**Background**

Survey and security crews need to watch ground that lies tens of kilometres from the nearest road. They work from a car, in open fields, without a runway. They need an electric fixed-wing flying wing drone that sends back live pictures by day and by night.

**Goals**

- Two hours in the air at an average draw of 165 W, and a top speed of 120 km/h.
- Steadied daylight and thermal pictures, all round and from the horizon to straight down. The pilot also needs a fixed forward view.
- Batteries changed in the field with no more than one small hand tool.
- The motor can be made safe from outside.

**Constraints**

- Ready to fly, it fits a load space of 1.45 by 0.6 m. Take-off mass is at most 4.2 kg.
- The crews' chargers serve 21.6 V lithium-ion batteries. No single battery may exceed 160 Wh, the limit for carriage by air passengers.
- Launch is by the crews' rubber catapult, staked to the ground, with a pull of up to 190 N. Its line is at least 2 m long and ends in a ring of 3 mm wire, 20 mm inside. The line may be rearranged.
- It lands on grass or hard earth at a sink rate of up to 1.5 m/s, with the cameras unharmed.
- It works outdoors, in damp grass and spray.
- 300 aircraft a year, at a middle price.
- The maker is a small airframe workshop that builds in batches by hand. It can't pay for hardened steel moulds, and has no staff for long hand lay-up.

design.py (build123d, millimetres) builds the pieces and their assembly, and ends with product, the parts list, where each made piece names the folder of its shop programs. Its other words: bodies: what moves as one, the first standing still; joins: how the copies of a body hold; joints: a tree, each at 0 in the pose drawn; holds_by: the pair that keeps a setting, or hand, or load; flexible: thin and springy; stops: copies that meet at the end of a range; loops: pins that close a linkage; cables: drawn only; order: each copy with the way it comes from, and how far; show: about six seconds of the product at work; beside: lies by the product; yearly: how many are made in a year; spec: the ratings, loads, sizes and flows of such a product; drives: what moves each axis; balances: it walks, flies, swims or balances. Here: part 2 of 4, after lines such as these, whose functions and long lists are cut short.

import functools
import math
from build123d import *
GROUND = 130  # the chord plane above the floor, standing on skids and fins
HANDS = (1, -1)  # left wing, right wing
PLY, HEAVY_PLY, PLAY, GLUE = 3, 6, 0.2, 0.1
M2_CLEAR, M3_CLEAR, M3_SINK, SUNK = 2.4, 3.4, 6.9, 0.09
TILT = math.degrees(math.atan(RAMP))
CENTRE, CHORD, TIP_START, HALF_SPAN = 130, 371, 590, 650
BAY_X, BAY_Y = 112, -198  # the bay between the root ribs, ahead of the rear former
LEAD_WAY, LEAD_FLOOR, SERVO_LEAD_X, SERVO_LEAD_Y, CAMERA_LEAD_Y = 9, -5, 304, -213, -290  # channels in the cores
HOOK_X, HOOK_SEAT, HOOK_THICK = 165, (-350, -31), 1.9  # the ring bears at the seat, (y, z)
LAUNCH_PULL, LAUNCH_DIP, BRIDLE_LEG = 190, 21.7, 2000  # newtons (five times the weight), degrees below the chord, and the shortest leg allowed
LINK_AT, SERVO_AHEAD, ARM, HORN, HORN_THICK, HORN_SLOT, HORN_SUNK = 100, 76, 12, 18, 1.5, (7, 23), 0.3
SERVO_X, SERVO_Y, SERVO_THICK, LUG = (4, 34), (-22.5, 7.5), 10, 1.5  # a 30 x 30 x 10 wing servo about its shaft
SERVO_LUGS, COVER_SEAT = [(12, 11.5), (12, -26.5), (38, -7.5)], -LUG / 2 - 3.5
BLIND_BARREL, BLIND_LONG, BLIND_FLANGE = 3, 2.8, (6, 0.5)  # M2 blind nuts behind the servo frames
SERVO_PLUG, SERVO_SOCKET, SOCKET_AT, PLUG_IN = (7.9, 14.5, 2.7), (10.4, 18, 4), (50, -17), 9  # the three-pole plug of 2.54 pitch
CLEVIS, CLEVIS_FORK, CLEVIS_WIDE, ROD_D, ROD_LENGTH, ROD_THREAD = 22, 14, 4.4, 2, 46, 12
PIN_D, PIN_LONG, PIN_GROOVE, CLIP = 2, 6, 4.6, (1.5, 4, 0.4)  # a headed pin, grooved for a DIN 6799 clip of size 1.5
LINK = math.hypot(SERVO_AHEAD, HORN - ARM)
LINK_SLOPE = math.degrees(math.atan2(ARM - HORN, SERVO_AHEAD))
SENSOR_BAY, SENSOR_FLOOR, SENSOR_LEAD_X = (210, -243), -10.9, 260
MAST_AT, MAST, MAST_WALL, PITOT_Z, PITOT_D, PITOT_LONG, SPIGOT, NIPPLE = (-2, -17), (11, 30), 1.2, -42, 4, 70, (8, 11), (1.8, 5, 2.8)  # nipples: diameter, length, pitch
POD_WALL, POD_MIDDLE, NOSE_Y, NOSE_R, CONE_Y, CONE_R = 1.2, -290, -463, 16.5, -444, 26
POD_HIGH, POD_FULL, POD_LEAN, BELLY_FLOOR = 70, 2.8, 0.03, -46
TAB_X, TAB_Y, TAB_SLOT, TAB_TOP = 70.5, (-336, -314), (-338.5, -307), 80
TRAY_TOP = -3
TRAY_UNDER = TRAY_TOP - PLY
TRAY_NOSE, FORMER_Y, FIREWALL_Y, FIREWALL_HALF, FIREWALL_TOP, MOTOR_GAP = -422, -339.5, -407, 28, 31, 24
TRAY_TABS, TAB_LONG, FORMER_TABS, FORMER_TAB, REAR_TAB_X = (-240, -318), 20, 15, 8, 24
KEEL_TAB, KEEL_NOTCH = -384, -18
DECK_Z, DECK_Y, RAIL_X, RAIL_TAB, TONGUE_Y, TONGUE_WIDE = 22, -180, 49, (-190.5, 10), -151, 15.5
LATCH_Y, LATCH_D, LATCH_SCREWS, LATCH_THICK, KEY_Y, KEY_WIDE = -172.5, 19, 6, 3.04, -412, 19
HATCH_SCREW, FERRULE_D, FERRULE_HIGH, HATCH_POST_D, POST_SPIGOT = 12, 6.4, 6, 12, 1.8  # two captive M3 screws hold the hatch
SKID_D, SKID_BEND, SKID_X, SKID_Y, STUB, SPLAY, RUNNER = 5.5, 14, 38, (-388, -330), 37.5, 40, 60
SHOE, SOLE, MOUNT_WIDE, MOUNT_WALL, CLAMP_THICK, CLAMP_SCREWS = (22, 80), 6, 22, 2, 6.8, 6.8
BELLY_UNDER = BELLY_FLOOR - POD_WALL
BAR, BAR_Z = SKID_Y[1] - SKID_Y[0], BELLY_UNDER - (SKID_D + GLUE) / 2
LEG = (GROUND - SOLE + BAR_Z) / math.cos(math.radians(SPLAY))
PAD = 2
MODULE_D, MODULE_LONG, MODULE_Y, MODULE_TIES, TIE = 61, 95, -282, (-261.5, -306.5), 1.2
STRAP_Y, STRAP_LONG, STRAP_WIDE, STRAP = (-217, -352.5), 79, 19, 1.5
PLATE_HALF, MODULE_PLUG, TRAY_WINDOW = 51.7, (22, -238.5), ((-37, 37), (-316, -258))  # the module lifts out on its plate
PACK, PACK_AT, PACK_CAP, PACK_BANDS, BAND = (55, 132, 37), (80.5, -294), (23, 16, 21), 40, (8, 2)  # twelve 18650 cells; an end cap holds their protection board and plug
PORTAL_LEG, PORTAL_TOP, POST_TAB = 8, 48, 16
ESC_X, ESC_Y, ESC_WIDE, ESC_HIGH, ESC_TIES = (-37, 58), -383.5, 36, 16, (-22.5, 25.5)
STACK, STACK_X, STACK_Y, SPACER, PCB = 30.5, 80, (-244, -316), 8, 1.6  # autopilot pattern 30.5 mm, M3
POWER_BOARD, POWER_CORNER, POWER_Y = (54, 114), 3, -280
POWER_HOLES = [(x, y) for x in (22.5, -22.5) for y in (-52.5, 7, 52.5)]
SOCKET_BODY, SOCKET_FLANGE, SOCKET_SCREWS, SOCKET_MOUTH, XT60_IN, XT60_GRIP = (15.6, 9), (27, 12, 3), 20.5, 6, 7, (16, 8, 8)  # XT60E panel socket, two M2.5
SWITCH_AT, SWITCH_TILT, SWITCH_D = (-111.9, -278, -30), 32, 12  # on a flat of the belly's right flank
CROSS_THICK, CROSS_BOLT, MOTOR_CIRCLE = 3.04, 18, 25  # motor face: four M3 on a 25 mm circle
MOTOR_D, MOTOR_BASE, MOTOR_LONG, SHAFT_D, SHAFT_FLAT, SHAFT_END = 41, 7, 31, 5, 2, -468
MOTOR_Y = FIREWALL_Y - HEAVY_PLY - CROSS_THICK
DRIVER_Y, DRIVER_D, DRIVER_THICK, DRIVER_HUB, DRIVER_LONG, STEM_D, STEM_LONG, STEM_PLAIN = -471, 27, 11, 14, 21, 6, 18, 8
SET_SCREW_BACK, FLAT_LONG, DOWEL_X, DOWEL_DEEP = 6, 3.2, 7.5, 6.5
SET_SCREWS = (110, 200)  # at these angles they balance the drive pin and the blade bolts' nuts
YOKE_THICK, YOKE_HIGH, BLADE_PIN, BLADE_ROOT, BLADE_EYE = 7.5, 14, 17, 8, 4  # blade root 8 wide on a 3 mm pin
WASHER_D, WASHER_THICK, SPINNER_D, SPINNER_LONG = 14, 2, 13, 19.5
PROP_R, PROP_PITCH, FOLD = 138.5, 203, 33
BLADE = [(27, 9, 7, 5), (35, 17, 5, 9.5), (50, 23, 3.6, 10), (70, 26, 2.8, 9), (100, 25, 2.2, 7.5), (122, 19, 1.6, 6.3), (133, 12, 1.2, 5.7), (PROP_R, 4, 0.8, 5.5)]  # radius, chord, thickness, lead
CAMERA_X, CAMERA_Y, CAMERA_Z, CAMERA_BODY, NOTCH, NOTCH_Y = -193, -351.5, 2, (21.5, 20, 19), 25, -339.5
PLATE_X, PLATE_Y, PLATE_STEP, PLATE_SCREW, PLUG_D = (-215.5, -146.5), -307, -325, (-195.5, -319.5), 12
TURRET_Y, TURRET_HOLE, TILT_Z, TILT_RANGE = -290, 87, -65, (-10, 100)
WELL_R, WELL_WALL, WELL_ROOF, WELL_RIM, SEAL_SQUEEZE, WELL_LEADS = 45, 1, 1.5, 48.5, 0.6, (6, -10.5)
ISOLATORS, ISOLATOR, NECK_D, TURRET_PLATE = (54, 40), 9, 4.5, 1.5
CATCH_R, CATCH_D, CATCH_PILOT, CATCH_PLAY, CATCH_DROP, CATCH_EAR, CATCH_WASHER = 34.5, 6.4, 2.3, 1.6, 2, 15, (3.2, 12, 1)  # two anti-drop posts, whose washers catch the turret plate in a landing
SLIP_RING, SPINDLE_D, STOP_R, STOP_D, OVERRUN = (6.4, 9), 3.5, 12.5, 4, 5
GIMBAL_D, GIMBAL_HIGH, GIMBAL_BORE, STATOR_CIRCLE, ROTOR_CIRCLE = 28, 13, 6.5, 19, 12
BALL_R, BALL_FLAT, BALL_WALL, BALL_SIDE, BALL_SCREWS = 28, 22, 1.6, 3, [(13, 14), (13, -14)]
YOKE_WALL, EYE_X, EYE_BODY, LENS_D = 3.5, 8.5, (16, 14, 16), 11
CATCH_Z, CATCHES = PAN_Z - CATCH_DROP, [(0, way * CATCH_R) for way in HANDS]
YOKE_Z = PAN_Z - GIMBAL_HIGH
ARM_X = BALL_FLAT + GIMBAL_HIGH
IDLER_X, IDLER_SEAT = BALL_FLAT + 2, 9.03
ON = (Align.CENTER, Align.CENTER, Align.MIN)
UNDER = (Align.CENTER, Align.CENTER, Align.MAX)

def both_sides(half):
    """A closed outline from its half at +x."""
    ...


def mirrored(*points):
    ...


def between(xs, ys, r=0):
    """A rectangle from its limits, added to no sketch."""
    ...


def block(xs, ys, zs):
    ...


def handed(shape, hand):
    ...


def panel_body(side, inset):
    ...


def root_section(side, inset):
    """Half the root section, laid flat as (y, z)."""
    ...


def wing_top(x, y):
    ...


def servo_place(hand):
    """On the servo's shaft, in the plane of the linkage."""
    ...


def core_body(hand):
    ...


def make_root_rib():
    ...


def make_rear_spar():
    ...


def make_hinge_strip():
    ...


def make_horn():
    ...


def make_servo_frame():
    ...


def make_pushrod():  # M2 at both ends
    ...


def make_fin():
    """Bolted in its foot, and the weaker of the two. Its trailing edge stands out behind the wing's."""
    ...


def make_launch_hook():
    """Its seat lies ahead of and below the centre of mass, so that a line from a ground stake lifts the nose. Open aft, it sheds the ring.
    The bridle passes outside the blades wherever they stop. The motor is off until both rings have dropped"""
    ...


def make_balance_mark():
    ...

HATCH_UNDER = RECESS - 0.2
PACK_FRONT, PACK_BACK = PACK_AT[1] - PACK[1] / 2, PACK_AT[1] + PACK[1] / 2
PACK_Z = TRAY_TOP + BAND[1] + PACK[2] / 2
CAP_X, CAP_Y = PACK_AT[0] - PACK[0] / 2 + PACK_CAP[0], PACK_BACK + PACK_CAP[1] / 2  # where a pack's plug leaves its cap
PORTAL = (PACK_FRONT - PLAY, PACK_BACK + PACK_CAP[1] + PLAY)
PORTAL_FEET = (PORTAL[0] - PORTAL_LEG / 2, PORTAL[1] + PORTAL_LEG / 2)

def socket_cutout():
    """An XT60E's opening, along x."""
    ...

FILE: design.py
def make_front_former():
    """As deep as the belly and as wide as the bay: it ties the two skid mounts together, and keeps spray from the inlets off the boards"""
    with BuildPart() as piece:
        with BuildSketch():
            Polygon(*both_sides([(89, BELLY_FLOOR + 0.6), (103, -37), (BAY_X, -25), (BAY_X, TRAY_UNDER)]), align=None)
            with Locations(*mirrored((FORMER_TABS, TRAY_UNDER))):
                Rectangle(FORMER_TAB, 2 * PLY)
            add(between((-HEAVY_PLY / 2 - GLUE, HEAVY_PLY / 2 + GLUE), (KEEL_NOTCH, 0)), mode=Mode.SUBTRACT)
            with Locations(*mirrored((STACK_X, -21))):  # cooling air; the left one passes the controller's plug
                RectangleRounded(30, 17, 5, mode=Mode.SUBTRACT)
        extrude(amount=PLY)
    return piece.part


def make_firewall():
    with BuildPart() as piece:
        with BuildSketch():
            add(between((-FIREWALL_HALF, FIREWALL_HALF), (-FIREWALL_HALF, FIREWALL_TOP), 12))
            with Locations(*mirrored((FIREWALL_HALF, TRAY_TOP - PLY / 2))):
                Rectangle(2 * (FIREWALL_HALF - MOTOR_GAP + GLUE), PLY + PLAY, mode=Mode.SUBTRACT)
            with Locations((0, FIREWALL_TOP)):
                Rectangle(KEY_WIDE + PLAY, 2 * PLY, mode=Mode.SUBTRACT)
                Rectangle(5.5 + PLAY, 16, mode=Mode.SUBTRACT)  # traps the M3 nut of the front hatch screw
            with GridLocations(2 * CROSS_BOLT, 2 * CROSS_BOLT, 2, 2):
                Circle(M3_CLEAR / 2, mode=Mode.SUBTRACT)
            with Locations((0, 6)):  # cooling air, and room for the shaft's end
                SlotOverall(22, 11, rotation=90, mode=Mode.SUBTRACT)
        extrude(amount=HEAVY_PLY)
    return piece.part


def make_keyhole_tab():
    with BuildPart() as piece:
        with BuildSketch() as outline:
            Polygon(*both_sides([(KEY_WIDE / 2, 5), (KEY_WIDE / 2, -3), (16.5, -3), (16.5, -14)]), align=None)
            fillet(outline.vertices().group_by(Axis.Y)[0], 2)
            Circle(1.9, mode=Mode.SUBTRACT)
            with Locations((-0.7, -5.2)):
                SlotCenterToCenter(10, 1.6, rotation=82, mode=Mode.SUBTRACT)
        extrude(amount=PLY)
    return piece.part


def make_side_tab():
    """Stands through the pod shell, with a hook for a tie-down. Below the shell it is a portal that holds a pack fore, aft and down."""
    front, back = TAB_Y
    nose, tail, lintel = PORTAL[0] - PORTAL_LEG, BAY_Y - PLY, TRAY_TOP + PACK[2] + 2 * BAND[1] + PLAY + GLUE
    with BuildPart() as piece:
        with BuildSketch() as outline:
            Polygon((nose, TRAY_TOP), (tail, TRAY_TOP), (tail, PORTAL_TOP), (back, PORTAL_TOP), (back, TAB_TOP - 6), (front + 8, TAB_TOP), (front, TAB_TOP), (front, PORTAL_TOP), (nose, PORTAL_TOP), align=None)
            fillet(outline.vertices().group_by(Axis.Y)[-1], 3)
            fillet(outline.vertices().filter_by(lambda v: abs(v.Y - PORTAL_TOP) < 0.01), 4)
            add(between(PORTAL, (TRAY_UNDER, lintel)), mode=Mode.SUBTRACT)
            with Locations(*((y, TRAY_TOP) for y in PORTAL_FEET)):
                Rectangle(PORTAL_LEG, 2 * PLY)
            with Locations((back, TAB_TOP - 12)):
                SlotOverall(20, 4.5, mode=Mode.SUBTRACT)
        extrude(amount=PLY)
    return piece.part


def make_socket_post():
    """Holds the socket that a pack slides into"""
    with BuildPart() as piece:
        with BuildSketch() as outline:
            Polygon((PACK_BACK + 0.5, TRAY_TOP), (BAY_Y - PLY, TRAY_TOP), (BAY_Y - PLY, 19), (CAP_Y + 8, PACK_Z + 16), (PACK_BACK + 0.5, PACK_Z + 16), align=None)
            fillet(outline.vertices().group_by(Axis.Y)[-1], 4)
            with Locations((CAP_Y + 3, TRAY_TOP)):
                Rectangle(POST_TAB, 2 * PLY)
            add(Pos(CAP_Y, PACK_Z) * Rot(0, 0, 90) * socket_cutout(), mode=Mode.SUBTRACT)
        extrude(amount=PLY)
    return piece.part


def make_module_plate():
    """Lifts out with the module and its plug. The two straps close over its tongues, and its edges keep both packs in their sockets."""
    back, front = (y + way * (STRAP_WIDE / 2 + 1) for y, way in zip(STRAP_Y, (-1, 1)))
    tongue, tail = STRAP_LONG / 2 - STRAP, BAY_Y - PLY - 0.5
    with BuildPart() as piece:
        with BuildSketch():
            Polygon(*both_sides([(tongue, tail), (tongue, back), (PLATE_HALF - 1.7, back), (PLATE_HALF, PACK_AT[1] + PACK_BANDS + BAND[0] / 2), (PLATE_HALF, front), (tongue, front), (tongue, front - STRAP_WIDE - 1)]), align=None)
            with Locations(*mirrored(*((MODULE_D / 2 + TIE / 2, y) for y in MODULE_TIES))):
                Rectangle(2.4, 4.6, mode=Mode.SUBTRACT)
            with Locations(*mirrored((35, -284.5))):
                RectangleRounded(3, 23, 0.6, mode=Mode.SUBTRACT)
            with Locations(*mirrored((FORMER_TABS, FORMER_Y - PLY / 2))):
                Rectangle(FORMER_TAB, PLY, mode=Mode.SUBTRACT)
            with Locations(MODULE_PLUG):
                Rectangle(XT60_GRIP[0] + PLAY, XT60_GRIP[1] + PLAY, mode=Mode.SUBTRACT)
                SlotCenterToCenter(SOCKET_SCREWS, 5.5, mode=Mode.SUBTRACT)
        extrude(amount=PLY)
    return piece.part


def make_keel():
    """Braces the firewall"""
    former, under = FORMER_Y - PLY - GLUE, BELLY_FLOOR + 1
    with BuildPart() as piece:
        with BuildSketch():
            Polygon((FIREWALL_Y, TRAY_UNDER), (FIREWALL_Y, under), (former - 25, under), (former, under + 8), (former, KEEL_NOTCH), (FORMER_Y, KEEL_NOTCH), (FORMER_Y, TRAY_UNDER), align=None)
            with Locations((KEEL_TAB, TRAY_UNDER)):
                Rectangle(TAB_LONG, 2 * PLY)
            add(between((STRAP_Y[1] - STRAP_WIDE / 2 - 1, former), (TRAY_UNDER - 2.5, 0)), mode=Mode.SUBTRACT)
            with Locations((-371, -26)):
                SlotOverall(32, 18, mode=Mode.SUBTRACT)
        extrude(amount=HEAVY_PLY)
    return piece.part


def skid(hand):
    """Spring wire: a stub up into its mount, a torsion bar under the belly, a splayed leg and a runner"""
    x, z = hand * LEG * math.sin(math.radians(SPLAY)), -LEG * math.cos(math.radians(SPLAY))
    with BuildPart() as piece:
        with BuildLine() as line:
            FilletPolyline((0, 0, STUB), (0, 0, 0), (0, BAR, 0), (x, BAR, z), (x, BAR - RUNNER, z), radius=SKID_BEND)
        with BuildSketch(Plane.XY.offset(STUB)):
            Circle(SKID_D / 2)
        sweep(path=line.line)
    return piece.part


def make_left_skid():
    return skid(1)


def make_right_skid():
    return skid(-1)


def shoe(hand):
    """A short ski on the runner, so that the skid stays on top of turf; its heel forks round the leg"""
    (wide, long), bore, heel, tip = SHOE, SKID_D + PLAY, 8, 10
    toe = heel - long
    with BuildPart() as piece:
        with BuildSketch(Plane.YZ):
            with BuildLine():
                FilletPolyline((heel + 2, 2 - SOLE), (0, 1.2 - SOLE), (4 - RUNNER, 1.2 - SOLE), (toe - 2, tip - SOLE), radius=20)
            trace(line_width=2.4)
        extrude(amount=wide / 2, both=True)
        extrude(between((-wide / 2, wide / 2), (toe, heel), wide / 2 - 1), amount=20, both=True, mode=Mode.INTERSECT)
        with Locations(Rot(90, 0, 0)):
            Cylinder(SOLE - 1.2, RUNNER + 5, align=ON)
        with Locations(Rot(0, -SPLAY, 0)):
            Box(bore + 3.6, SKID_BEND + 6, SKID_BEND + 3, align=(Align.CENTER, Align.MAX, Align.MIN))
            Box(bore, 2 * SKID_BEND + 2, 2 * SKID_BEND, align=ON, mode=Mode.SUBTRACT)
        with Locations(Rot(90, 0, 0)):
            Cylinder(bore / 2, 2 * (RUNNER + PLAY), mode=Mode.SUBTRACT)
        if hand < 0:
            mirror(about=Plane.YZ, mode=Mode.REPLACE)
    return piece.part


def make_left_shoe():
    return shoe(1)


def make_right_shoe():
    return shoe(-1)


def make_skid_mount():
    """A box, bonded to tray and former, that takes the stub's torque. It stands on the belly's floor, about the stub"""
    half, high, wall, bore = MOUNT_WIDE / 2, TRAY_UNDER - BELLY_FLOOR, MOUNT_WALL, SKID_D + GLUE
    front, back, strap = -6, FORMER_Y - PLY - SKID_Y[0], STRAP_Y[1] - STRAP_WIDE / 2 - 1 - SKID_Y[0]
    with BuildPart() as piece:
        with BuildSketch(Plane.YZ):
            Polygon((front, 0), (back, 0), (back, high - 2.5), (strap, high - 2.5), (strap, high), (front, high), align=None)
        extrude(amount=half, both=True)
        add(block((wall - half, half - wall), (front + wall, back - wall), (2 * wall, high - 2.5 - wall)), mode=Mode.SUBTRACT)
        Cylinder(bore / 2 + 2.8, high, align=ON)
        add(block((-half, half), (front, SKID_BEND + 2), (0, SKID_BEND - 1)))
        add(block((-half, half), (BAR / 2 - 4, BAR / 2 + 4), (0, 7)))
        with Locations(Pos(0, (back + front) / 2 + 4, high / 2 + 1) * Rot(0, 90, 0)):
            Cylinder(5, MOUNT_WIDE, mode=Mode.SUBTRACT)
        Cylinder(bore / 2, STUB + BAR_Z - BELLY_FLOOR + 1, align=ON, mode=Mode.SUBTRACT)
        with BuildSketch(Plane.YZ):  # room for the wire's bend
            Polygon((0, 0), (SKID_BEND - 1, 0), (0, SKID_BEND), align=None)
        extrude(amount=bore / 2 + GLUE, both=True, mode=Mode.SUBTRACT)
        with Locations(*mirrored((CLAMP_SCREWS, BAR / 2))):  # M3 heat-set inserts
            Cylinder(2, 5.5, align=ON, mode=Mode.SUBTRACT)
    return piece.part


def make_skid_clamp():
    """Keeps the torsion bar under the belly and lets it twist"""
    long, bar, groove = BAR - 2 * SKID_BEND, BAR_Z - BELLY_UNDER, SKID_D + PLAY
    with BuildPart() as piece:
        extrude(between((-MOUNT_WIDE / 2, MOUNT_WIDE / 2), (-long / 2, long / 2), 6), amount=CLAMP_THICK, dir=(0, 0, -1))
        with Locations(Pos(0, 0, bar) * Rot(90, 0, 0)):
            Cylinder(groove / 2 + 1.8, long)
            Cylinder(groove / 2, long, mode=Mode.SUBTRACT)
        add(block((-groove / 2, groove / 2), (-long, long), (bar, 0)), mode=Mode.SUBTRACT)
        split(bisect_by=Plane.XY, keep=Keep.BOTTOM)
        with Locations(*mirrored((CLAMP_SCREWS, 0))):
            Hole(M3_CLEAR / 2)
    return piece.part


def make_deck_rail():
    with BuildPart() as piece:
        with BuildSketch():
            add(between((BAY_Y + 2, TONGUE_Y + TONGUE_WIDE / 2), (1, DECK_Z)))
            with Locations((RAIL_TAB[0], DECK_Z), (TONGUE_Y, DECK_Z)):
                Rectangle(RAIL_TAB[1] - 2, 2 * PLY)
            add(root_section(1, -GLUE), mode=Mode.SUBTRACT)
        extrude(amount=PLY)
    return piece.part


def latch_holes(middle):
    with BuildSketch() as holes:
        Circle(middle / 2)
        with Locations(*mirrored((LATCH_SCREWS, 0))):
            Circle(M2_CLEAR / 2)
    return holes.sketch


def make_crosspiece():
    """Carries the hatch latch; its two ends, under the shell, are shelves for the radios."""
    with BuildPart() as piece:
        with BuildSketch() as outline:
            Polygon(*both_sides([(88, BAY_Y), (88, -162), (55, -162), (55, DECK_Y), (28, DECK_Y), (0, LATCH_Y + 11)]), align=None)
            fillet(outline.vertices().group_by(Axis.Y)[-1], 14)
            fillet(outline.vertices().filter_by(lambda v: abs(v.X) > 50 and v.Y > DECK_Y + 1), 4)
            with Locations(*mirrored((RAIL_X, RAIL_TAB[0]))):
                Rectangle(PLY + PLAY, RAIL_TAB[1] - 2 + PLAY, mode=Mode.SUBTRACT)
            add(latch_holes(4.5).translate((0, LATCH_Y)), mode=Mode.SUBTRACT)
        extrude(amount=PLY)
    return piece.part


def make_latch_disc():
    with BuildPart() as piece:
        with BuildSketch():
            Circle(LATCH_D / 2)
            add(latch_holes(4.5), mode=Mode.SUBTRACT)
        extrude(amount=PLY)
    return piece.part


def make_latch_plate():  # M3 for the hatch screw and two M2
    with BuildPart() as piece:
        with BuildSketch():
            SlotOverall(LATCH_D, 9)
            Circle(1.5, mode=Mode.SUBTRACT)
            with Locations(*mirrored((LATCH_SCREWS, 0))):
                Circle(1, mode=Mode.SUBTRACT)
        extrude(amount=LATCH_THICK)
    return piece.part


def make_tongue():
    """Reaches into the bay from the left rail."""
    with BuildPart() as piece:
        with BuildSketch() as outline:
            add(between((7.5, RAIL_X + 7), (-TONGUE_WIDE / 2, TONGUE_WIDE / 2)))
            fillet(outline.vertices().group_by(Axis.X)[0], 6)
            with Locations((RAIL_X, 0)):
                Rectangle(PLY + PLAY, RAIL_TAB[1] - 2 + PLAY, mode=Mode.SUBTRACT)
            with Locations((35, 0), (35, TONGUE_WIDE / 2)):
                SlotOverall(7, 2.2, mode=Mode.SUBTRACT)
        extrude(amount=PLY)
    return piece.part


def make_module_pad():
    x, y = MODULE_PLUG[0], MODULE_PLUG[1] - MODULE_Y - 3.5
    with BuildPart() as piece:
        with BuildSketch():
            Rectangle(45, 103)
            with Locations((x, y)):  # room for the plug
                Rectangle(XT60_GRIP[0] + 1, XT60_GRIP[1] + PLAY, mode=Mode.SUBTRACT)
        extrude(amount=PAD)
    return piece.part


def make_pack_pad():
    """On the root rib: the buffer that a pack's front band slides against"""
    with BuildPart() as piece:
        Box(20, 14, PAD, align=ON)
    return piece.part


def make_controller_pad():
    with BuildPart() as piece:
        Box(62, 30, PAD, align=ON)
    return piece.part


def make_power_board():
    with BuildPart() as piece:
        with BuildSketch():
            RectangleRounded(*POWER_BOARD, POWER_CORNER)
            with Locations(*POWER_HOLES):
                Circle(1.6, mode=Mode.SUBTRACT)
        extrude(amount=PCB)
    return piece.part


# ---------------------------------------------------------------- propeller drive (z points forward along the shaft)

def make_cross_mount():
    reach = CROSS_BOLT * math.sqrt(2)
    with BuildPart() as piece:
        with BuildSketch() as outline:
            Circle(17.5)
            for angle in (45, -45):
                SlotCenterToCenter(2 * reach, 10, rotation=angle)
            fillet(outline.vertices().filter_by(lambda v: abs(math.hypot(v.X, v.Y) - 17.5) < 0.01 and min(abs(v.X), abs(v.Y)) > 1), 3)
            Circle(5, mode=Mode.SUBTRACT)
            with GridLocations(2 * CROSS_BOLT, 2 * CROSS_BOLT, 2, 2):
                Circle(M3_CLEAR / 2, mode=Mode.SUBTRACT)
        extrude(amount=CROSS_THICK)
        with Locations(Plane.XY.offset(CROSS_THICK)):
            with PolarLocations(MOTOR_CIRCLE / 2, 4, 45):
                CounterSinkHole(M3_CLEAR / 2, M3_SINK / 2, counter_sink_angle=90)
    return piece.part


DRIVER_BORE = DRIVER_LONG - (SHAFT_END - DRIVER_Y) + 0.5


def make_propeller_driver():
    """Two set screws stand in closed flats of the shaft, and so carry both torque and thrust; the M6 stem takes the spinner nut."""
    with BuildPart() as piece:
        with BuildSketch(Plane.XZ):
            r, hub, stem = DRIVER_D / 2, DRIVER_HUB / 2, STEM_D / 2
            Polygon((0, -DRIVER_LONG), (hub - 0.5, -DRIVER_LONG), (hub, 0.5 - DRIVER_LONG), (hub, -DRIVER_THICK), (r - 0.5, -DRIVER_THICK), (r, 0.5 - DRIVER_THICK), (r, -2), (r - 2, 0),
                    (stem, 0), (stem, STEM_LONG - 0.7), (stem - 0.7, STEM_LONG), (0, STEM_LONG), align=None)
        revolve(axis=Axis.Z)
        with Locations((0, 0, -DRIVER_LONG)):
            Cylinder(SHAFT_D / 2 + 0.01, DRIVER_BORE, align=ON, mode=Mode.SUBTRACT)
            Cone(SHAFT_D / 2 + 0.4, SHAFT_D / 2 - 0.1, 0.5, align=ON, mode=Mode.SUBTRACT)
        for angle in SET_SCREWS:
            with Locations(Pos(0, 0, -SET_SCREW_BACK) * Rot(0, 0, angle) * Rot(90, 0, 0)):
                Cylinder(1.5, DRIVER_D, align=ON, mode=Mode.SUBTRACT)
        with Locations((-DOWEL_X, 0, 0)):
            Cylinder(1, DOWEL_DEEP, align=UNDER, mode=Mode.SUBTRACT)
    return piece.part


FORK_X = BLADE_PIN - BLADE_EYE - 0.05


def yoke_outline():
    return between((-BLADE_PIN - BLADE_EYE, BLADE_PIN + BLADE_EYE), (-YOKE_THICK / 2, YOKE_THICK / 2), 3)


def make_blade_yoke():
    with BuildPart() as piece:
        with BuildSketch(Plane.XZ.shift_origin((0, 0, YOKE_THICK / 2))):
            add(yoke_outline())
            with Locations(*mirrored((BLADE_PIN, 0))):
                Circle(1.55, mode=Mode.SUBTRACT)
        extrude(amount=YOKE_HIGH / 2, both=True)
        with BuildSketch():
            for hand in HANDS:
                add(handed(between((FORK_X, 30), (-BLADE_ROOT / 2 - GLUE, BLADE_ROOT / 2 + GLUE)), hand))
            Circle(STEM_D / 2 + 0.05)
            with Locations((-DOWEL_X, 0)):
                Circle(1.05)
        extrude(amount=YOKE_THICK, mode=Mode.SUBTRACT)
    return piece.part


def make_propeller_washer():
    with BuildPart() as piece:
        Cylinder(WASHER_D / 2, WASHER_THICK, align=ON)
        chamfer(piece.edges().filter_by(GeomType.CIRCLE).sort_by(Axis.Z)[-1], 0.6)
        Hole(STEM_D / 2 + 0.1)
    return piece.part


SPINNER_BORE, SPINNER_THREAD, TOMMY_Z, TOMMY_D, SPINNER_TIP, SPINNER_STRAIGHT = 12.5, 10.5, 14.8, 2.5, 3.5, 4
SPOT_D, SPOT_X = 3.5, 3.5  # a spot face at each mouth of the tommy hole, and its floor from the axis


def spinner_line():
    """The bullet's flank: an arc from the straight foot, tangent to the ball at the tip. Gives their meeting point and the arc's radius."""
    r, run = SPINNER_D / 2, SPINNER_LONG - SPINNER_TIP - SPINNER_STRAIGHT
    big = (r * r + run * run - SPINNER_TIP ** 2) / (2 * (r - SPINNER_TIP))
    share = big / (big - SPINNER_TIP)
    return (r - big + (big - r) * share, SPINNER_STRAIGHT + run * share), big


def make_spinner_nut():
    (x, z), big = spinner_line()
    with BuildPart() as piece:
        with BuildSketch(Plane.XZ):
            with BuildLine():
                Polyline((0, SPINNER_LONG), (0, SPINNER_BORE), (2.5, SPINNER_BORE), (2.5, SPINNER_THREAD), (STEM_D / 2, SPINNER_THREAD), (STEM_D / 2, 0), (SPINNER_D / 2, 0), (SPINNER_D / 2, SPINNER_STRAIGHT))
                RadiusArc((SPINNER_D / 2, SPINNER_STRAIGHT), (x, z), -big)
                RadiusArc((x, z), (0, SPINNER_LONG), -SPINNER_TIP)
            make_face()
        revolve(axis=Axis.Z)
        with Locations((0, 0, TOMMY_Z)):  # for the tommy bar
            Cylinder(TOMMY_D / 2, SPINNER_D, rotation=(0, 90, 0), mode=Mode.SUBTRACT)
        with Locations(*(Plane((hand * SPOT_X, 0, TOMMY_Z), z_dir=(hand, 0, 0)) for hand in HANDS)):
            Cylinder(SPOT_D / 2, SPINNER_D / 2, align=ON, mode=Mode.SUBTRACT)
    return piece.part


# ---------------------------------------------------------------- cameras

def cuff(side, thick, back):
    """The wing grown by thick, over the camera plate's width and ahead of back."""
    return handed(panel_body(side, -thick), -1) & block(PLATE_X, (-CHORD - 20, back), (-30, 30))


def plate_seat():
    return wing_top(*PLATE_SCREW) + 2

def make_camera_plate():
    """A cuff round the leading edge, with a cradle for the camera and a tail for its one screw."""
    wall = 1.5
    with BuildPart() as piece:
        add([cuff(1, 1.9, PLATE_STEP), cuff(-1, 1.9, PLATE_STEP), cuff(1, 1.1, PLATE_Y)])
        with Locations((*PLATE_SCREW, plate_seat())):
            Cylinder(4, 4, align=UNDER)
        for side in HANDS:
            add(handed(panel_body(side, -2 * GLUE), -1), mode=Mode.SUBTRACT)
        cradle = block((CAMERA_X - NOTCH / 2 - wall, CAMERA_X + NOTCH / 2 + wall), (-CHORD - 20, NOTCH_Y + wall), (-30, 30))
        add([cradle & cuff(side, 1, PLATE_STEP) for side in HANDS])
        with Locations((CAMERA_X - NOTCH / 2 - 2, CAMERA_Y - 8, CAMERA_Z)):  # a guard beside the lens
            Box(4, 10, 7)
        add(handed(panel_body(1, -2 * GLUE), -1).cut(cradle), mode=Mode.SUBTRACT)
        add(handed(panel_body(-1, -2 * GLUE), -1).cut(cradle), mode=Mode.SUBTRACT)
        add(block((CAMERA_X - NOTCH / 2, CAMERA_X + NOTCH / 2), (-CHORD - 20, NOTCH_Y), (-30, 30)), mode=Mode.SUBTRACT)
        with Locations(Pos(CAMERA_X, CAMERA_Y + 4, CAMERA_Z) * Rot(0, 90, 0)):
            Cylinder(3, NOTCH + wall)
            Cylinder(3, CAMERA_BODY[0], mode=Mode.SUBTRACT)
            Cylinder(M2_CLEAR / 2, NOTCH + 4 * wall, mode=Mode.SUBTRACT)
        with Locations((CAMERA_X + 8.5, NOTCH_Y, LEAD_FLOOR - 1)):  # the camera's lead
            Box(6, 6, 4.5, mode=Mode.SUBTRACT)
        with Locations((*PLATE_SCREW, plate_seat())):
            Cylinder(M3_CLEAR / 2, 8, mode=Mode.SUBTRACT)
    return piece.part


def make_screw_plug():
    """Bonded between the skins, for the camera plate's screw"""
    with BuildPart() as piece:
        Cylinder(PLUG_D / 2, 60)
        add(core_body(-1).translate((-PLATE_SCREW[0], -PLATE_SCREW[1], 0)), mode=Mode.INTERSECT)
        Hole(1.15)
    return piece.part


WELL_DEEP = TRAY_UNDER - BELLY_FLOOR - PAD + SEAL_SQUEEZE


def make_turret_well():
    """Bonded under the tray and sealed to the belly, it shuts the turret's hole off from the boards; its roof carries the isolators and the anti-drop posts"""
    out, foot = WELL_R + WELL_WALL, -WELL_DEEP
    with BuildPart() as piece:
        with BuildSketch(Plane.XZ):
            Polygon((0, 0), (out, 0), (out, foot + 2.5), (WELL_RIM, foot + 1), (WELL_RIM, foot), (WELL_R, foot), (WELL_R, -WELL_ROOF), (0, -WELL_ROOF), align=None)
        revolve(axis=Axis.Z)
        with GridLocations(*ISOLATORS, 2, 2):
            Hole(NECK_D / 2, 2 * WELL_ROOF)
        with Locations(*CATCHES):
            Cylinder(CATCH_D / 2, TRAY_UNDER - CATCH_Z, align=UNDER)
            Hole(CATCH_PILOT / 2)
        fillet(piece.edges().filter_by(GeomType.CIRCLE).filter_by(lambda e: abs(e.radius - CATCH_D / 2) < 0.01).group_by(Axis.Z)[-1], WELL_ROOF)
        with BuildSketch(Plane.YZ.offset(3 - WELL_R)):  # passes the turret's plugs, and is then shut with silicone
            with Locations((WELL_LEADS[0], WELL_LEADS[1] - TRAY_UNDER)):
                SlotOverall(11, 5)
        extrude(amount=-6, mode=Mode.SUBTRACT)
    return piece.part


def make_well_seal():
    return ring(2 * WELL_R - 2, 2 * WELL_RIM, PAD)


def make_turret_plate():  # its two ears pass the anti-drop posts without touching them
    with BuildPart() as piece:
        with BuildSketch() as outline:
            RectangleRounded(ISOLATORS[0] + 11, ISOLATORS[1] + 11, 5.5)
            SlotCenterToCenter(2 * CATCH_R, CATCH_EAR, rotation=90)
            fillet(outline.vertices().filter_by(lambda v: abs(v.X) < CATCH_EAR and abs(v.Y) < CATCH_R - 1), 3)
            with Locations(*CATCHES):
                Circle(CATCH_D / 2 + CATCH_PLAY, mode=Mode.SUBTRACT)
            with GridLocations(*ISOLATORS, 2, 2):
                Circle(NECK_D / 2, mode=Mode.SUBTRACT)
            with PolarLocations(STATOR_CIRCLE / 2, 4, 45):
                Circle(M2_CLEAR / 2, mode=Mode.SUBTRACT)
            Circle(SLIP_RING[0] / 2 + PLAY + GLUE, mode=Mode.SUBTRACT)
        extrude(amount=TURRET_PLATE)
    return piece.part


def stop_place(tilt):
    """Where the ball's peg stands at a tilt, as (y, z)."""
    return STOP_R * math.sin(math.radians(tilt)), -STOP_R * math.cos(math.radians(tilt))


def make_turret_yoke():
    """About the tilt axis, x; the pan motor's rotor bears on its top"""
    top, out, r = YOKE_Z - TILT_Z, ARM_X + YOKE_WALL, GIMBAL_D / 2 + 1
    with BuildPart() as piece:
        with BuildSketch(Plane.XZ):
            add(between((-out, out), (-40, top), 14))
            add(between((-ARM_X, ARM_X), (-60, top - YOKE_WALL), 14 - YOKE_WALL), mode=Mode.SUBTRACT)
        extrude(amount=r, both=True)
        with BuildSketch(Plane.YZ):
            with Locations((0, 25)):
                SlotCenterToCenter(50, 2 * r - 0.2, rotation=90)
        extrude(amount=out, both=True, mode=Mode.INTERSECT)
        with Locations(Plane.YZ.offset(-ARM_X)):  # the idler's boss, with the seat of a 684 bearing
            Cone(r - 2, 8, ARM_X - IDLER_X, align=ON)
            past = OVERRUN + 2 * math.degrees(math.asin(STOP_D / 2 / STOP_R))
            with Locations(stop_place(TILT_RANGE[0] - past), stop_place(TILT_RANGE[1] + past)):  # the tilt's end stops
                Cylinder(STOP_D / 2, ARM_X - BALL_FLAT - 0.8, align=ON)
        with Locations(Plane.YZ.offset(-IDLER_X)):
            Cylinder(3.8, 20, align=UNDER, mode=Mode.SUBTRACT)
        with Locations(Plane.YZ.offset(-IDLER_X - 1)):
            Cylinder(IDLER_SEAT / 2, 20, align=UNDER, mode=Mode.SUBTRACT)
        with Locations(Plane.YZ.offset(-IDLER_X - 5.5)):
            Cylinder(5.5, 20, align=UNDER, mode=Mode.SUBTRACT)
        with BuildSketch(Plane.YZ.offset(ARM_X)):
            Circle(4)
            with PolarLocations(STATOR_CIRCLE / 2, 4, 45):
                Circle(M2_CLEAR / 2)
        extrude(amount=YOKE_WALL, mode=Mode.SUBTRACT)
        with BuildSketch(Plane.XY.offset(top)):
            with PolarLocations(ROTOR_CIRCLE / 2, 4, 45):
                Circle(M2_CLEAR / 2)
            with Locations((out / 2, 0)):  # the lead's way to the tilt motor
                SlotCenterToCenter(out, 3.6)
        extrude(amount=-12, mode=Mode.SUBTRACT)
    return piece.part


def ball_half(hand):
    """Half the camera ball, with a sleeve for one camera and its window"""
    inside, (_, deep, high) = BALL_FLAT - BALL_SIDE, EYE_BODY
    with BuildPart() as piece:
        Sphere(BALL_R, rotation=(0, 90, 0))
        add(block((0, BALL_FLAT), (-BALL_FLAT, BALL_R), (-BALL_R, BALL_R)), mode=Mode.INTERSECT)
        room = Solid.make_sphere(BALL_R - BALL_WALL, Plane.YZ, angle1=-90) & block((-1, inside), (BALL_WALL - BALL_FLAT, BALL_R), (-BALL_R, BALL_R))
        sleeve = block((-2, BALL_FLAT), (-deep / 2 - 1.4, deep / 2 + 1.4), (-high / 2 - 1.4, high / 2 + 1.4))
        bosses = [Solid.make_cylinder(3.6, BALL_R, Plane.YZ.offset(-2)).translate((0, y, z)) for y, z in BALL_SCREWS]
        add(room.cut(sleeve, *bosses), mode=Mode.SUBTRACT)
        add(block((-1, inside), (-deep / 2 - GLUE, deep / 2 + GLUE), (-high / 2 - GLUE, high / 2 + GLUE)), mode=Mode.SUBTRACT)
        add(block((-1, inside), (-deep, deep / 2 + 2), (-LENS_D / 2 - PLAY, LENS_D / 2 + PLAY)), mode=Mode.SUBTRACT)
        with Locations(Pos(EYE_X, -BALL_FLAT, 0) * Rot(90, 0, 0)):
            Cone(LENS_D / 2 - 1.5, LENS_D / 2 + 1.5, 2 * BALL_WALL + PLAY, mode=Mode.SUBTRACT)
        with Locations(Plane.YZ):
            if hand > 0:
                with Locations(*BALL_SCREWS):
                    Cylinder(0.9, 9, align=ON, mode=Mode.SUBTRACT)
                Cylinder(GIMBAL_BORE / 2, BALL_R, align=ON, mode=Mode.SUBTRACT)
                with PolarLocations(ROTOR_CIRCLE / 2, 4, 45):
                    Cylinder(M2_CLEAR / 2, BALL_R, align=ON, mode=Mode.SUBTRACT)
            else:
                with Locations(*BALL_SCREWS):
                    Cylinder(M2_CLEAR / 2 + GLUE, 3, align=ON, mode=Mode.SUBTRACT)
                    with Locations((0, 0, 3)):
                        Cylinder(2.4, BALL_R, align=ON, mode=Mode.SUBTRACT)
                with Locations((0, 0, inside - 2)):
                    Cylinder(4.5, 2.5, align=ON)
                with Locations((*stop_place(0), BALL_FLAT)):  # the peg that meets the yoke's stops
                    Cylinder(STOP_D / 2, 3.5, align=ON)
                Cylinder(2, BALL_R, align=ON, mode=Mode.SUBTRACT)
        if hand < 0:
            mirror(about=Plane.YZ, mode=Mode.REPLACE)
    return piece.part


def make_daylight_ball_half():
    return ball_half(1)


def make_thermal_ball_half():
    return ball_half(-1)


# ---------------------------------------------------------------- bought units, to their outside sizes

def bore_pattern(circle, d, deep, z, up):
    """Four tapped holes on a circle, from the face at z."""
    with BuildPart() as holes:
        with Locations((0, 0, z)):
            with PolarLocations(circle / 2, 4, 45):
                Cylinder(d / 2, deep, align=ON if up else UNDER)
    return holes.part


def on_circle(circle):
    return [(a * circle / 2 / math.sqrt(2), b * circle / 2 / math.sqrt(2)) for a in HANDS for b in HANDS]


def make_motor_stator():
    with BuildPart() as piece:
        Cylinder(MOTOR_D / 2 - 1.5, MOTOR_BASE, align=ON)
        chamfer(piece.edges().filter_by(GeomType.CIRCLE).sort_by(Axis.Z)[0], 1.5)
        Cylinder(7, MOTOR_LONG - 4, align=ON)
        with Locations((0, 0, MOTOR_BASE + 2)):
            Cylinder(17.5, 16, align=ON)
        Hole(SHAFT_D / 2 + 0.02)
        add(bore_pattern(MOTOR_CIRCLE, 3, MOTOR_BASE - 0.5, 0, True), mode=Mode.SUBTRACT)
    return piece.part


def make_motor_rotor():
    end = MOTOR_Y - SHAFT_END
    with BuildPart() as piece:
        with Locations((0, 0, MOTOR_BASE + 0.5)):
            Cylinder(MOTOR_D / 2, MOTOR_LONG - MOTOR_BASE - 0.5, align=ON)
        chamfer(piece.edges().filter_by(GeomType.CIRCLE).sort_by(Axis.Z)[-1], 2)
        Cylinder(17.9, MOTOR_LONG - 3.9, align=ON, mode=Mode.SUBTRACT)
        with PolarLocations(11.5, 6):
            Hole(3.5)
        Cylinder(SHAFT_D / 2, end, align=ON)
        with Locations((0, 0, -0.1)):
            Cylinder(4, 1.2, align=UNDER)
        Cylinder(SHAFT_D / 2, 1)
        flats = MOTOR_Y - DRIVER_Y - SET_SCREW_BACK
        for angle in SET_SCREWS:
            add(Rot(0, 0, angle) * block((-3, 3), (-3, -SHAFT_FLAT), (flats - FLAT_LONG / 2, flats + FLAT_LONG / 2)), mode=Mode.SUBTRACT)
    return piece.part


def make_blade():
    """About its pin; x runs out along the blade, and z forward."""
    sections = []
    for radius, chord, thick, lead in BLADE:
        pitch = min(math.atan(PROP_PITCH / (2 * math.pi * radius)), math.radians(45))
        plane = Plane((radius - BLADE_PIN, 0, lead), x_dir=(0, math.cos(pitch), math.sin(pitch)), z_dir=(1, 0, 0))
        shape = [(0.5, 0), (0.42, 0.36), (0.15, 0.6), (-0.2, 0.45), (-0.5, 0.02), (-0.2, -0.22), (0.15, -0.4), (0.42, -0.28)]
        sections.append(Wire([Edge.make_spline([plane.from_local_coords((u * chord, v * thick)) for u, v in shape], periodic=True, parameters=list(range(9)))]))
    with BuildPart() as piece:
        with BuildSketch(Plane.XZ):
            Circle(BLADE_EYE)
            Polygon((-BLADE_EYE, 0), (2.4, -3.2), (14, 4.5), (14, 11.5), (11, 11.5), (1, 3.7), (-BLADE_EYE, 3.7), align=None)  # the heel stops it opening further
        extrude(amount=BLADE_ROOT / 2, both=True)
        extrude(between((-BLADE_EYE, 14), (-BLADE_ROOT / 2, BLADE_ROOT / 2), 1.8), amount=15, both=True, mode=Mode.INTERSECT)
        add(Solid.make_loft(sections))
        Cylinder(1.53, 2 * BLADE_ROOT, rotation=(90, 0, 0), mode=Mode.SUBTRACT)
    return piece.part


def make_servo_case():
    with BuildPart() as piece:
        extrude(between(SERVO_X, SERVO_Y, 1.5), amount=SERVO_THICK / 2, both=True)
        with BuildSketch():
            for x, y in SERVO_LUGS:
                with Locations((x, y)):
                    SlotCenterToCenter(4, 7, rotation=0 if x > SERVO_X[1] else 90)
            add(between((0, SERVO_LUGS[2][0] + 3), (SERVO_LUGS[1][1] - 3, SERVO_LUGS[0][1] + 3), 1), mode=Mode.INTERSECT)
        extrude(amount=LUG / 2, both=True)
        with Locations(*SERVO_LUGS):
            Hole(M2_CLEAR / 2)
        with Locations(Plane.YZ):
            Cylinder(2.53, SERVO_X[0] + 6, align=ON, mode=Mode.SUBTRACT)
    return piece.part


def make_servo_arm():
    with BuildPart() as piece:
        with BuildSketch(Plane.YZ):
            Polygon((-3.5, 0), (-2.6, -ARM), (2.6, -ARM), (3.5, 0), align=None)
            with Locations((0, -ARM)):
                Circle(2.6)
                Circle((PIN_D + 0.1) / 2, mode=Mode.SUBTRACT)
        extrude(amount=HORN_THICK / 2, both=True)
        with Locations(Plane.YZ.offset(-HORN_THICK)):
            Cylinder(3.6, SERVO_X[0] + HORN_THICK - GLUE, align=ON)
            Cylinder(2.5, SERVO_X[0] + HORN_THICK + 5.9, align=ON)
    return piece.part


def make_clevis():
    """About its pin, along x; the rod screws in along y."""
    with BuildPart() as piece:
        with BuildSketch(Plane.YZ):
            with Locations((CLEVIS_FORK / 2 - 1.1, 0)):
                SlotOverall(CLEVIS_FORK + 2.2, 4.4)
            Circle(PIN_D / 2 + 0.02, mode=Mode.SUBTRACT)
        extrude(amount=CLEVIS_WIDE / 2, both=True)
        with Locations(Pos(0, CLEVIS, 0) * Rot(90, 0, 0)):
            Cylinder(2, CLEVIS - CLEVIS_FORK + 2, align=ON)
            Cylinder(ROD_D / 2, CLEVIS - CLEVIS_FORK + 1, align=ON, mode=Mode.SUBTRACT)
        Box(HORN_THICK + 0.3, 2 * (CLEVIS_FORK - 3), 6, mode=Mode.SUBTRACT)
    return piece.part


def make_clevis_pin():
    with BuildPart() as piece:
        Cylinder(PIN_D / 2, PIN_LONG, align=ON)
        chamfer(piece.edges().filter_by(GeomType.CIRCLE).sort_by(Axis.Z)[-1], 0.3)
        Cylinder(1.75, 0.8, align=UNDER)
        with Locations((0, 0, PIN_GROOVE)):
            Cylinder(PIN_D, CLIP[2] + 0.05, align=ON, mode=Mode.SUBTRACT)
            Cylinder(CLIP[0] / 2, CLIP[2] + 0.05, align=ON)
    return piece.part


def make_pin_clip():
    """Open toward +x"""
    with BuildPart() as piece:
        with BuildSketch():
            Circle(CLIP[1] / 2)
            Circle(CLIP[0] / 2, mode=Mode.SUBTRACT)
            Rectangle(CLIP[1], 0.85 * CLIP[0], align=(Align.MIN, Align.CENTER), mode=Mode.SUBTRACT)
        extrude(amount=CLIP[2])
    return piece.part


def make_servo_socket():
    """Its mouth faces +y"""
    with BuildPart() as piece:
        Box(*SERVO_SOCKET)
        with Locations((0, SERVO_SOCKET[1] / 2, 0)):
            Box(SERVO_PLUG[0] - 0.02, 2 * PLUG_IN, SERVO_PLUG[2] - 0.02, mode=Mode.SUBTRACT)
    return piece.part


def make_servo_plug():
    with BuildPart() as piece:
        Box(*SERVO_PLUG, align=(Align.CENTER, Align.MIN, Align.CENTER))
    return piece.part


def make_battery_module():
    with BuildPart() as piece:
        Cylinder(MODULE_D / 2, MODULE_LONG, rotation=(90, 0, 0))
        rims = piece.edges().filter_by(GeomType.CIRCLE).sort_by(Axis.Y)
        fillet(rims[0], 4.5)
        fillet(piece.edges().filter_by(GeomType.CIRCLE).sort_by(Axis.Y)[-1], 1)
    return piece.part


def make_battery_pack():
    """It slides toward +x on its two bands, and is the same upside down, for the other side. The cells sit in moulded end holders, which bear on former and socket post. The loop on its inner face pulls it out"""
    wide, long, high = PACK
    with BuildPart() as piece:
        Box(*PACK)
        fillet(piece.edges().filter_by(Axis.Y), 9)
        for way in HANDS:
            with BuildSketch(Plane.XZ.offset(way * PACK_BANDS)) as section:
                add(between((-wide / 2 - 1, wide / 2 + BAND[1]), (-high / 2 - BAND[1], high / 2 + BAND[1])))
                fillet(section.vertices().group_by(Axis.X)[-1], 11)
                fillet(section.vertices().group_by(Axis.X)[0], 1.5)
            extrude(amount=BAND[0] / 2, both=True)
        add(block((-wide / 2 - 1, -wide / 2), (PACK_BANDS, long / 2), (-8, 8)))
        with BuildSketch(Plane.XZ.offset(-long / 2)):
            add(between((-wide / 2, PACK_CAP[0] - wide / 2), (-PACK_CAP[2] / 2, PACK_CAP[2] / 2), 2))
        extrude(amount=-PACK_CAP[1])
        with Locations((PACK_CAP[0] - wide / 2, (long + PACK_CAP[1]) / 2, 0)):
            Box(2 * (XT60_GRIP[2] + 6), XT60_GRIP[1] + GLUE, XT60_GRIP[0] + GLUE, mode=Mode.SUBTRACT)
    return piece.part


def make_motor_controller():
    half, (left, right), base = ESC_WIDE / 2, ESC_X, 7
    with BuildPart() as piece:
        with BuildSketch() as plan:
            Polygon((left, 6 - half), (left + 8, -half), (right, -half), (right, half), (left + 8, half), (left, half - 6), align=None)
        extrude(amount=ESC_HIGH)
        with BuildSketch(Plane.XY.offset(ESC_HIGH)):  # seven tapered grooves between the fins
            with Locations((left / 2 + 6, 0)):
                with GridLocations(0, 4.8, 1, 7):
                    SlotOverall(24 - left, 3.6)
        extrude(amount=base - ESC_HIGH, taper=7, mode=Mode.SUBTRACT)
        for way in HANDS:
            add(block((28, right), sorted((way, way * half)), (ESC_HIGH - 1.5, ESC_HIGH)), mode=Mode.SUBTRACT)
            with Locations((51, way * 9.5, ESC_HIGH - 1.5)):  # two sunk screws hold its end cap
                Cylinder(1.6, 2, align=UNDER, mode=Mode.SUBTRACT)
    return piece.part


def band(inner, thick, wide):
    """A closed band round a plane figure."""
    with BuildPart() as piece:
        with BuildSketch():
            add(inner)
            offset(amount=thick)
            add(inner, mode=Mode.SUBTRACT)
        extrude(amount=wide / 2, both=True)
    return piece.part


PLATE_TOP = TRAY_TOP + PLY
MODULE_Z = PLATE_TOP + PAD + MODULE_D / 2


def make_module_tie():
    r = MODULE_D / 2
    with BuildSketch() as inner:
        with BuildLine():
            Polyline((-r, 0), (-r, TRAY_TOP - MODULE_Z), (r, TRAY_TOP - MODULE_Z), (r, 0))
            ThreePointArc((r, 0), (0, r), (-r, 0))
        make_face()
    with BuildPart() as piece:
        add(band(inner.sketch, TIE, 3.6))
        add(block((r + TIE / 2, r + 5.5), (-15, -9), (-3, 3)))
        add(block((r + 5, r + 20.5), (-12.6, -11.4), (-1.8, 1.8)))
    return piece.part


def make_controller_tie():
    top = TRAY_TOP + PAD + ESC_HIGH
    with BuildPart() as piece:
        add(band(between((-ESC_WIDE / 2, ESC_WIDE / 2), (TRAY_UNDER, top)), 1, 2.5))
        add(block((ESC_WIDE / 2 + 0.5, ESC_WIDE / 2 + 4.5), (top - 4.5, top), (-2.2, 2.2)))
    return piece.part


def make_strap():
    """Closes round the tray and a tongue of the module's plate."""
    half = STRAP_LONG / 2 - STRAP
    return band(between((-half, half), (TRAY_UNDER, PLATE_TOP)), STRAP, STRAP_WIDE)


def make_battery_socket():  # XT60
    with BuildPart() as piece:
        Box(*SOCKET_BODY, 2 * SOCKET_MOUTH)
        with BuildSketch():
            RectangleRounded(*SOCKET_FLANGE[:2], 4)
            with GridLocations(SOCKET_SCREWS, 0, 2, 1):
                Circle(1.25, mode=Mode.SUBTRACT)
        extrude(amount=SOCKET_FLANGE[2])
        extrude(xt60_plan(0).translate((0, 0, SOCKET_MOUTH - XT60_IN - 0.5)), amount=10, dir=(0, 0, 1), mode=Mode.SUBTRACT)
    return piece.part


def xt60_plan(inset):
    """An XT60's key: plus lies at the square end, +x, and minus at the bevelled one."""
    x, y = 7 - inset, 3.4 - inset
    return Face(Wire.make_polygon([(x, y), (2 - x, y), (-x, y - 2), (-x, 2 - y), (2 - x, -y), (x, -y)]))


def make_battery_plug():  # XT60
    with BuildPart() as piece:
        extrude(xt60_plan(-0.02), amount=XT60_IN, dir=(0, 0, -1))
        Box(*XT60_GRIP, align=ON)
    return piece.part


def stack_board(*parts):
    """A bought board on the 30.5 mm pattern, with its parts as (x, y, width, depth, height)."""
    with BuildPart() as piece:
        with BuildSketch():
            RectangleRounded(STACK + 6.5, STACK + 6.5, 3)
            with GridLocations(STACK, STACK, 2, 2):
                Circle(1.6, mode=Mode.SUBTRACT)
        extrude(amount=PCB)
        for x, y, *size in parts:
            with Locations((x, y, PCB)):
                Box(*size, align=ON)
    return piece.part


def make_autopilot():
    return stack_board((0, 0, 14, 14, 1.6), (0, 15.5, 21, 6, 5), (0, -15.5, 21, 6, 5), (15.5, 0, 6, 21, 5), (-15.5, 0, 6, 21, 5))


def make_video_transmitter():  # with its heat sink and stub aerial
    with BuildPart() as piece:
        add(stack_board((0, 0, 22, 22, 3), *((x, 0, 1.5, 22, 9) for x in (-10, -5, 0, 5, 10)), (15.5, 0, 6, 16, 5), (-15.5, 0, 6, 16, 5)))
        with Locations((0, -15, PCB)):
            Cylinder(3, 20, align=ON)
    return piece.part


def small_unit(size, *parts):
    with BuildPart() as piece:
        Box(*size, align=ON)
        fillet(piece.edges().filter_by(Axis.Z), 1.5)
        for x, y, *more in parts:
            with Locations((x, y, size[2])):
                Box(*more, align=ON)
    return piece.part


def make_receiver():
    return small_unit((12, 22, 3), (0, -8, 9, 5, 2.5), (0, 7, 4, 4, 6))


def make_satellite_receiver():
    return small_unit((25, 25, 4), (0, 0, 18, 18, 4))


def nipples(place):
    """Two hose nipples, side by side, from a face."""
    with BuildPart() as pair:
        with Locations(place):
            with GridLocations(NIPPLE[2], 0, 2, 1):
                Cylinder(NIPPLE[0] / 2, NIPPLE[1], align=ON)
                Cylinder(0.4, NIPPLE[1], align=ON, mode=Mode.SUBTRACT)
    return pair.part


def make_airspeed_sensor():
    with BuildPart() as piece:
        add(small_unit((18, 20, 3), (0, 1, 10, 12, 6)))
        add(nipples(Pos(0, -5, 6) * Rot(90, 0, 0)))
    return piece.part


def make_turret_controller():
    return small_unit((22, 22, 3), (0, 8, 16, 5, 4), (0, -3, 9, 9, 1.5))


def make_safety_switch():
    """Its bezel bears on z = 0"""
    with BuildPart() as piece:
        Cylinder(SWITCH_D / 2 + 1, 1.5, align=ON)
        Cylinder(4.5, 2.5, align=ON)
        Cylinder(SWITCH_D / 2, 10, align=UNDER)
        Cylinder(5, 16, align=UNDER)
    return piece.part


def make_pitot_tube():
    """It points along -z from its spigot, whose two nipples give total and static pressure"""
    with BuildPart() as piece:
        Cylinder(PITOT_D / 2, PITOT_LONG, align=UNDER)
        fillet(piece.edges().filter_by(GeomType.CIRCLE).sort_by(Axis.Z)[0], 1.3)
        Cylinder(SPIGOT[0] / 2, SPIGOT[1], align=ON)
        add(nipples(Pos(0, 0, SPIGOT[1])))
        with Locations((0, 0, -PITOT_LONG)):
            Cylinder(0.5, 15, align=ON, mode=Mode.SUBTRACT)
        with Locations(*(Pos(0, 0, 25 - PITOT_LONG) * Rot(0, 0, angle) * Rot(90, 0, 0) for angle in (0, 90))):
            Cylinder(0.3, PITOT_D, mode=Mode.SUBTRACT)
    return piece.part


def make_wing_camera():
    wide, deep, _ = CAMERA_BODY
    with BuildPart() as piece:
        Box(*CAMERA_BODY)
        fillet(piece.edges().filter_by(Axis.Z).group_by(Axis.Y)[-1], 4)
        with Locations(Pos(2, -deep / 2, 0) * Rot(90, 0, 0)):
            Cylinder(6, 6, align=ON)
            with Locations((0, 0, 5)):
                Cylinder(7.5, 6.5, align=ON)
            with Locations((0, 0, 11.5)):
                Cone(4.5, 6.3, 1, align=UNDER, mode=Mode.SUBTRACT)
        with Locations(*(Pos(way * wide / 2, 4, 0) * Rot(0, 90, 0) for way in HANDS)):
            Cylinder(1, 9, mode=Mode.SUBTRACT)
    return piece.part


def make_turret_camera():
    with BuildPart() as piece:
        Box(*EYE_BODY)
        with Locations(Rot(90, 0, 0)):
            Cylinder(LENS_D / 2, BALL_FLAT - BALL_WALL - PLAY, align=ON)
    return piece.part


def make_gimbal_stator():
    with BuildPart() as piece:
        Cylinder(GIMBAL_D / 2, 4, align=ON)
        Cylinder(11.5, GIMBAL_HIGH - 3.6, align=ON)
        Hole(GIMBAL_BORE / 2 + 1.02)
        add(bore_pattern(STATOR_CIRCLE, 2, 5.5, 0, True), mode=Mode.SUBTRACT)
    return piece.part


def make_gimbal_rotor():
    with BuildPart() as piece:
        with Locations((0, 0, GIMBAL_HIGH)):
            Cylinder(GIMBAL_D / 2, GIMBAL_HIGH - 4.4, align=UNDER)
        Cylinder(11.8, GIMBAL_HIGH - 3.5, align=ON, mode=Mode.SUBTRACT)
        Cylinder(GIMBAL_BORE / 2 + 1, GIMBAL_HIGH, align=ON)
        Hole(GIMBAL_BORE / 2)
        add(bore_pattern(ROTOR_CIRCLE, 2, 3.5, GIMBAL_HIGH, False), mode=Mode.SUBTRACT)
    return piece.part


def make_isolator():
    """A hollow damping ball; its two lips button into the turret plate and the well's roof"""
    neck, lip, top = NECK_D / 2, NECK_D / 2 + 0.8, ISOLATOR + WELL_ROOF
    with BuildPart() as piece:
        with BuildSketch(Plane.XZ):
            with BuildLine():
                Polyline((3.5, 0), (neck, 0), (neck, -TURRET_PLATE), (lip, -TURRET_PLATE), (neck - 0.2, -TURRET_PLATE - 1.2), (1.2, -TURRET_PLATE - 1.2), (1.2, 1), (2.8, 1))
                ThreePointArc((2.8, 1), (4.1, ISOLATOR / 2), (2.8, ISOLATOR - 1))
                Polyline((2.8, ISOLATOR - 1), (1.2, ISOLATOR - 1), (1.2, top + 1.2), (neck - 0.2, top + 1.2), (lip, top), (neck, top), (neck, ISOLATOR), (3.5, ISOLATOR))
                ThreePointArc((3.5, ISOLATOR), (5, ISOLATOR / 2), (3.5, 0))
            make_face()
        revolve(axis=Axis.Z)
    return piece.part


def make_slip_ring_barrel():
    with BuildPart() as piece:
        Cylinder(SLIP_RING[0] / 2, SLIP_RING[1], align=ON)
        Cylinder(SPINDLE_D / 2 + 0.02, SLIP_RING[1] - 1, align=ON, mode=Mode.SUBTRACT)
    return piece.part


def make_slip_ring_spindle():
    with BuildPart() as piece:
        Cylinder(SPINDLE_D / 2, SLIP_RING[1] - 1.1, align=ON)
        Cylinder(SPINDLE_D / 2, TURRET_PLATE + 0.5, align=UNDER)
        with Locations((0, 0, -TURRET_PLATE - 0.5)):
            Cylinder(5.5, 0.8, align=UNDER)
    return piece.part


def ring(bore, outside, high, align=ON):
    with BuildPart() as piece:
        Cylinder(outside / 2, high, align=align)
        Hole(bore / 2)
    return piece.part


def hexagon(flats, bore, high, collar=0.0):
    with BuildPart() as piece:
        with BuildSketch():
            RegularPolygon(flats / 2, 6, major_radius=False)
        extrude(amount=high)
        if collar:
            Cylinder(flats / 2 - 0.2, high + collar, align=ON)
        Hole(bore / 2)
    return piece.part


def screw(d, length, head, high, key=0.0, crown=0.0, plain=(0, 0), pointed=False):
    """Head up from z = 0, with a hexagon socket of size key or else a cross recess; plain is a shoulder's diameter and length."""
    with BuildPart() as piece:
        Cylinder(head / 2, high, align=ON)
        fillet(piece.edges().filter_by(GeomType.CIRCLE).sort_by(Axis.Z)[-1], crown or 0.3)
        tip = 0.8 * d if pointed else 0.12 * d
        Cylinder(d / 2, length - tip, align=UNDER)
        with Locations((0, 0, -length)):
            Cone(0.1 * d if pointed else d / 2 - tip, d / 2, tip, align=ON)
        if plain[1]:
            Cylinder(plain[0] / 2, plain[1], align=UNDER)
        with BuildSketch(Plane.XY.offset(high)):
            if key:
                RegularPolygon(key / 2, 6, major_radius=False)
            else:
                Rectangle(0.55 * head, 0.13 * head)
                Rectangle(0.13 * head, 0.55 * head)
        extrude(amount=-0.6 * high, mode=Mode.SUBTRACT)
    return piece.part


def countersunk_screw(length):
    with BuildPart() as piece:
        Cone(1.5, 3.36, 1.86, align=UNDER)
        Cylinder(1.5, length, align=UNDER)
        with BuildSketch():
            RegularPolygon(1, 6, major_radius=False)
        extrude(amount=-1.1, mode=Mode.SUBTRACT)
    return piece.part


def make_hatch_screw():
    with BuildPart() as piece:
        add(screw(3, HATCH_SCREW, 5.5, FERRULE_HIGH + 3, 2.5))
        Cylinder(FERRULE_D / 2, FERRULE_HIGH, align=ON)
    return piece.part


def make_blind_nut():
    with BuildPart() as piece:
        Cylinder(BLIND_FLANGE[0] / 2, BLIND_FLANGE[1], align=ON)
        Cylinder(BLIND_BARREL / 2, BLIND_LONG, align=UNDER)
        Hole(1)
    return piece.part


def make_set_screw():
    with BuildPart() as piece:
        Cylinder(1.5, 10, align=UNDER)
        chamfer(piece.edges().filter_by(GeomType.CIRCLE).sort_by(Axis.Z)[0], 0.35)
        with BuildSketch():
            RegularPolygon(0.75, 6, major_radius=False)
        extrude(amount=-1.5, mode=Mode.SUBTRACT)
    return piece.part


def dowel(d, length):
    with BuildPart() as piece:
        Cylinder(d / 2, length, align=ON)
        chamfer(piece.edges().filter_by(GeomType.CIRCLE), 0.15)
    return piece.part


# ---------------------------------------------------------------- places

AIR = Pos(0, 0, GROUND)
FLIP, CORE_PLACE = Rot(180, 0, 0), AIR * Rot(TILT, 0, 0)
BOARD_Z = TRAY_UNDER - SPACER
PIN_Y = DRIVER_Y - YOKE_THICK / 2
RECEIVERS, TURRET_BOARD_AT = mirrored((79, -180)), (-STACK_X, sum(STACK_Y) / 2)
HATCH_ASIDE = Pos(365, -150, POD_HIGH - HATCH_UNDER + POD_WALL) * Rot(0, 0, 90) * Rot(0, 180, 0) * Pos(0, -POD_MIDDLE, 0)


def at(x=0.0, y=0.0, z=0.0):
    return AIR * Pos(x, y, z)


def upright(x, thick=PLY):
    """A plate drawn as (y, z), centred on x."""
    return AIR * Plane.YZ.offset(x - thick / 2).location


def across(y):
    """A plate drawn as (x, z), from y forward; also a piece whose z runs forward along the shaft."""
    return at(0, y) * Rot(90, 0, 0)


def outward(way):
    return Rot(0, 90 * way, 0)


def servo(hand):
    return AIR * servo_place(hand)


def turned(hand):
    """The same piece on the other wing."""
    return Rot(0, 0 if hand > 0 else 180, 0)


def rod(hand):
    """On the pin of the servo's arm, y along the pushrod."""
    return servo(hand) * Pos(0, 0, -ARM) * Rot(LINK_SLOPE, 0, 0)


def rod_ends(hand):
    return [rod(hand), rod(hand) * Pos(0, LINK, 0) * Rot(0, 0, 180)]


def pin_places(hand):
    """Under the heads of a pushrod's two pins, z outboard."""
    return [rod(hand) * Pos(-hand * CLEVIS_WIDE / 2, along, 0) * outward(hand) for along in (0, LINK)]


def pack_place(hand):
    return at(hand * PACK_AT[0], PACK_AT[1], PACK_Z) * turned(hand)


def docks():
    """Where the plugs of both packs and of the module meet their sockets, z toward the battery."""
    return [*(pack_place(hand) * Pos(CAP_X - PACK_AT[0], CAP_Y - PACK_AT[1], 0) * outward(-1) for hand in HANDS), at(*MODULE_PLUG, TRAY_TOP)]


def skid_place(hand):
    return at(hand * SKID_X, SKID_Y[0], BAR_Z)


def shoe_place(hand):
    return at(hand * (SKID_X + LEG * math.sin(math.radians(SPLAY))), SKID_Y[1], SOLE - GROUND)


def bridle(hand):
    """On a launch hook's seat, -y along its leg of the bridle."""
    return at(hand * HOOK_X, *HOOK_SEAT) * Rot(LAUNCH_DIP, 0, 0) * Rot(0, 0, -hand * math.degrees(math.asin(HOOK_X / BRIDLE_LEG)))


def sensor_bay(x=0.0, y=0.0, z=0.0):
    return at(SENSOR_BAY[0] + x, SENSOR_BAY[1] + y, z)


def ball():
    return at(0, TURRET_Y, TILT_Z)


def point(place):
    return list(place.position)


def way(place, axis=(0, 0, 1)):
    return list((place * Pos(*axis)).position - place.position)


if __name__ == "__main__":
    rib, rear_spar, strip, horn, frame, fin, hook = make_root_rib(), make_rear_spar(), make_hinge_strip(), make_horn(), make_servo_frame(), make_fin(), make_launch_hook()
    case, arm, clevis, pushrod, mark, side_tab, rail = make_servo_case(), make_servo_arm(), make_clevis(), make_pushrod(), make_balance_mark(), make_side_tab(), make_deck_rail()
    blade, pack, pack_pad, socket_post, strap = make_blade(), make_battery_pack(), make_pack_pad(), make_socket_post(), make_strap()
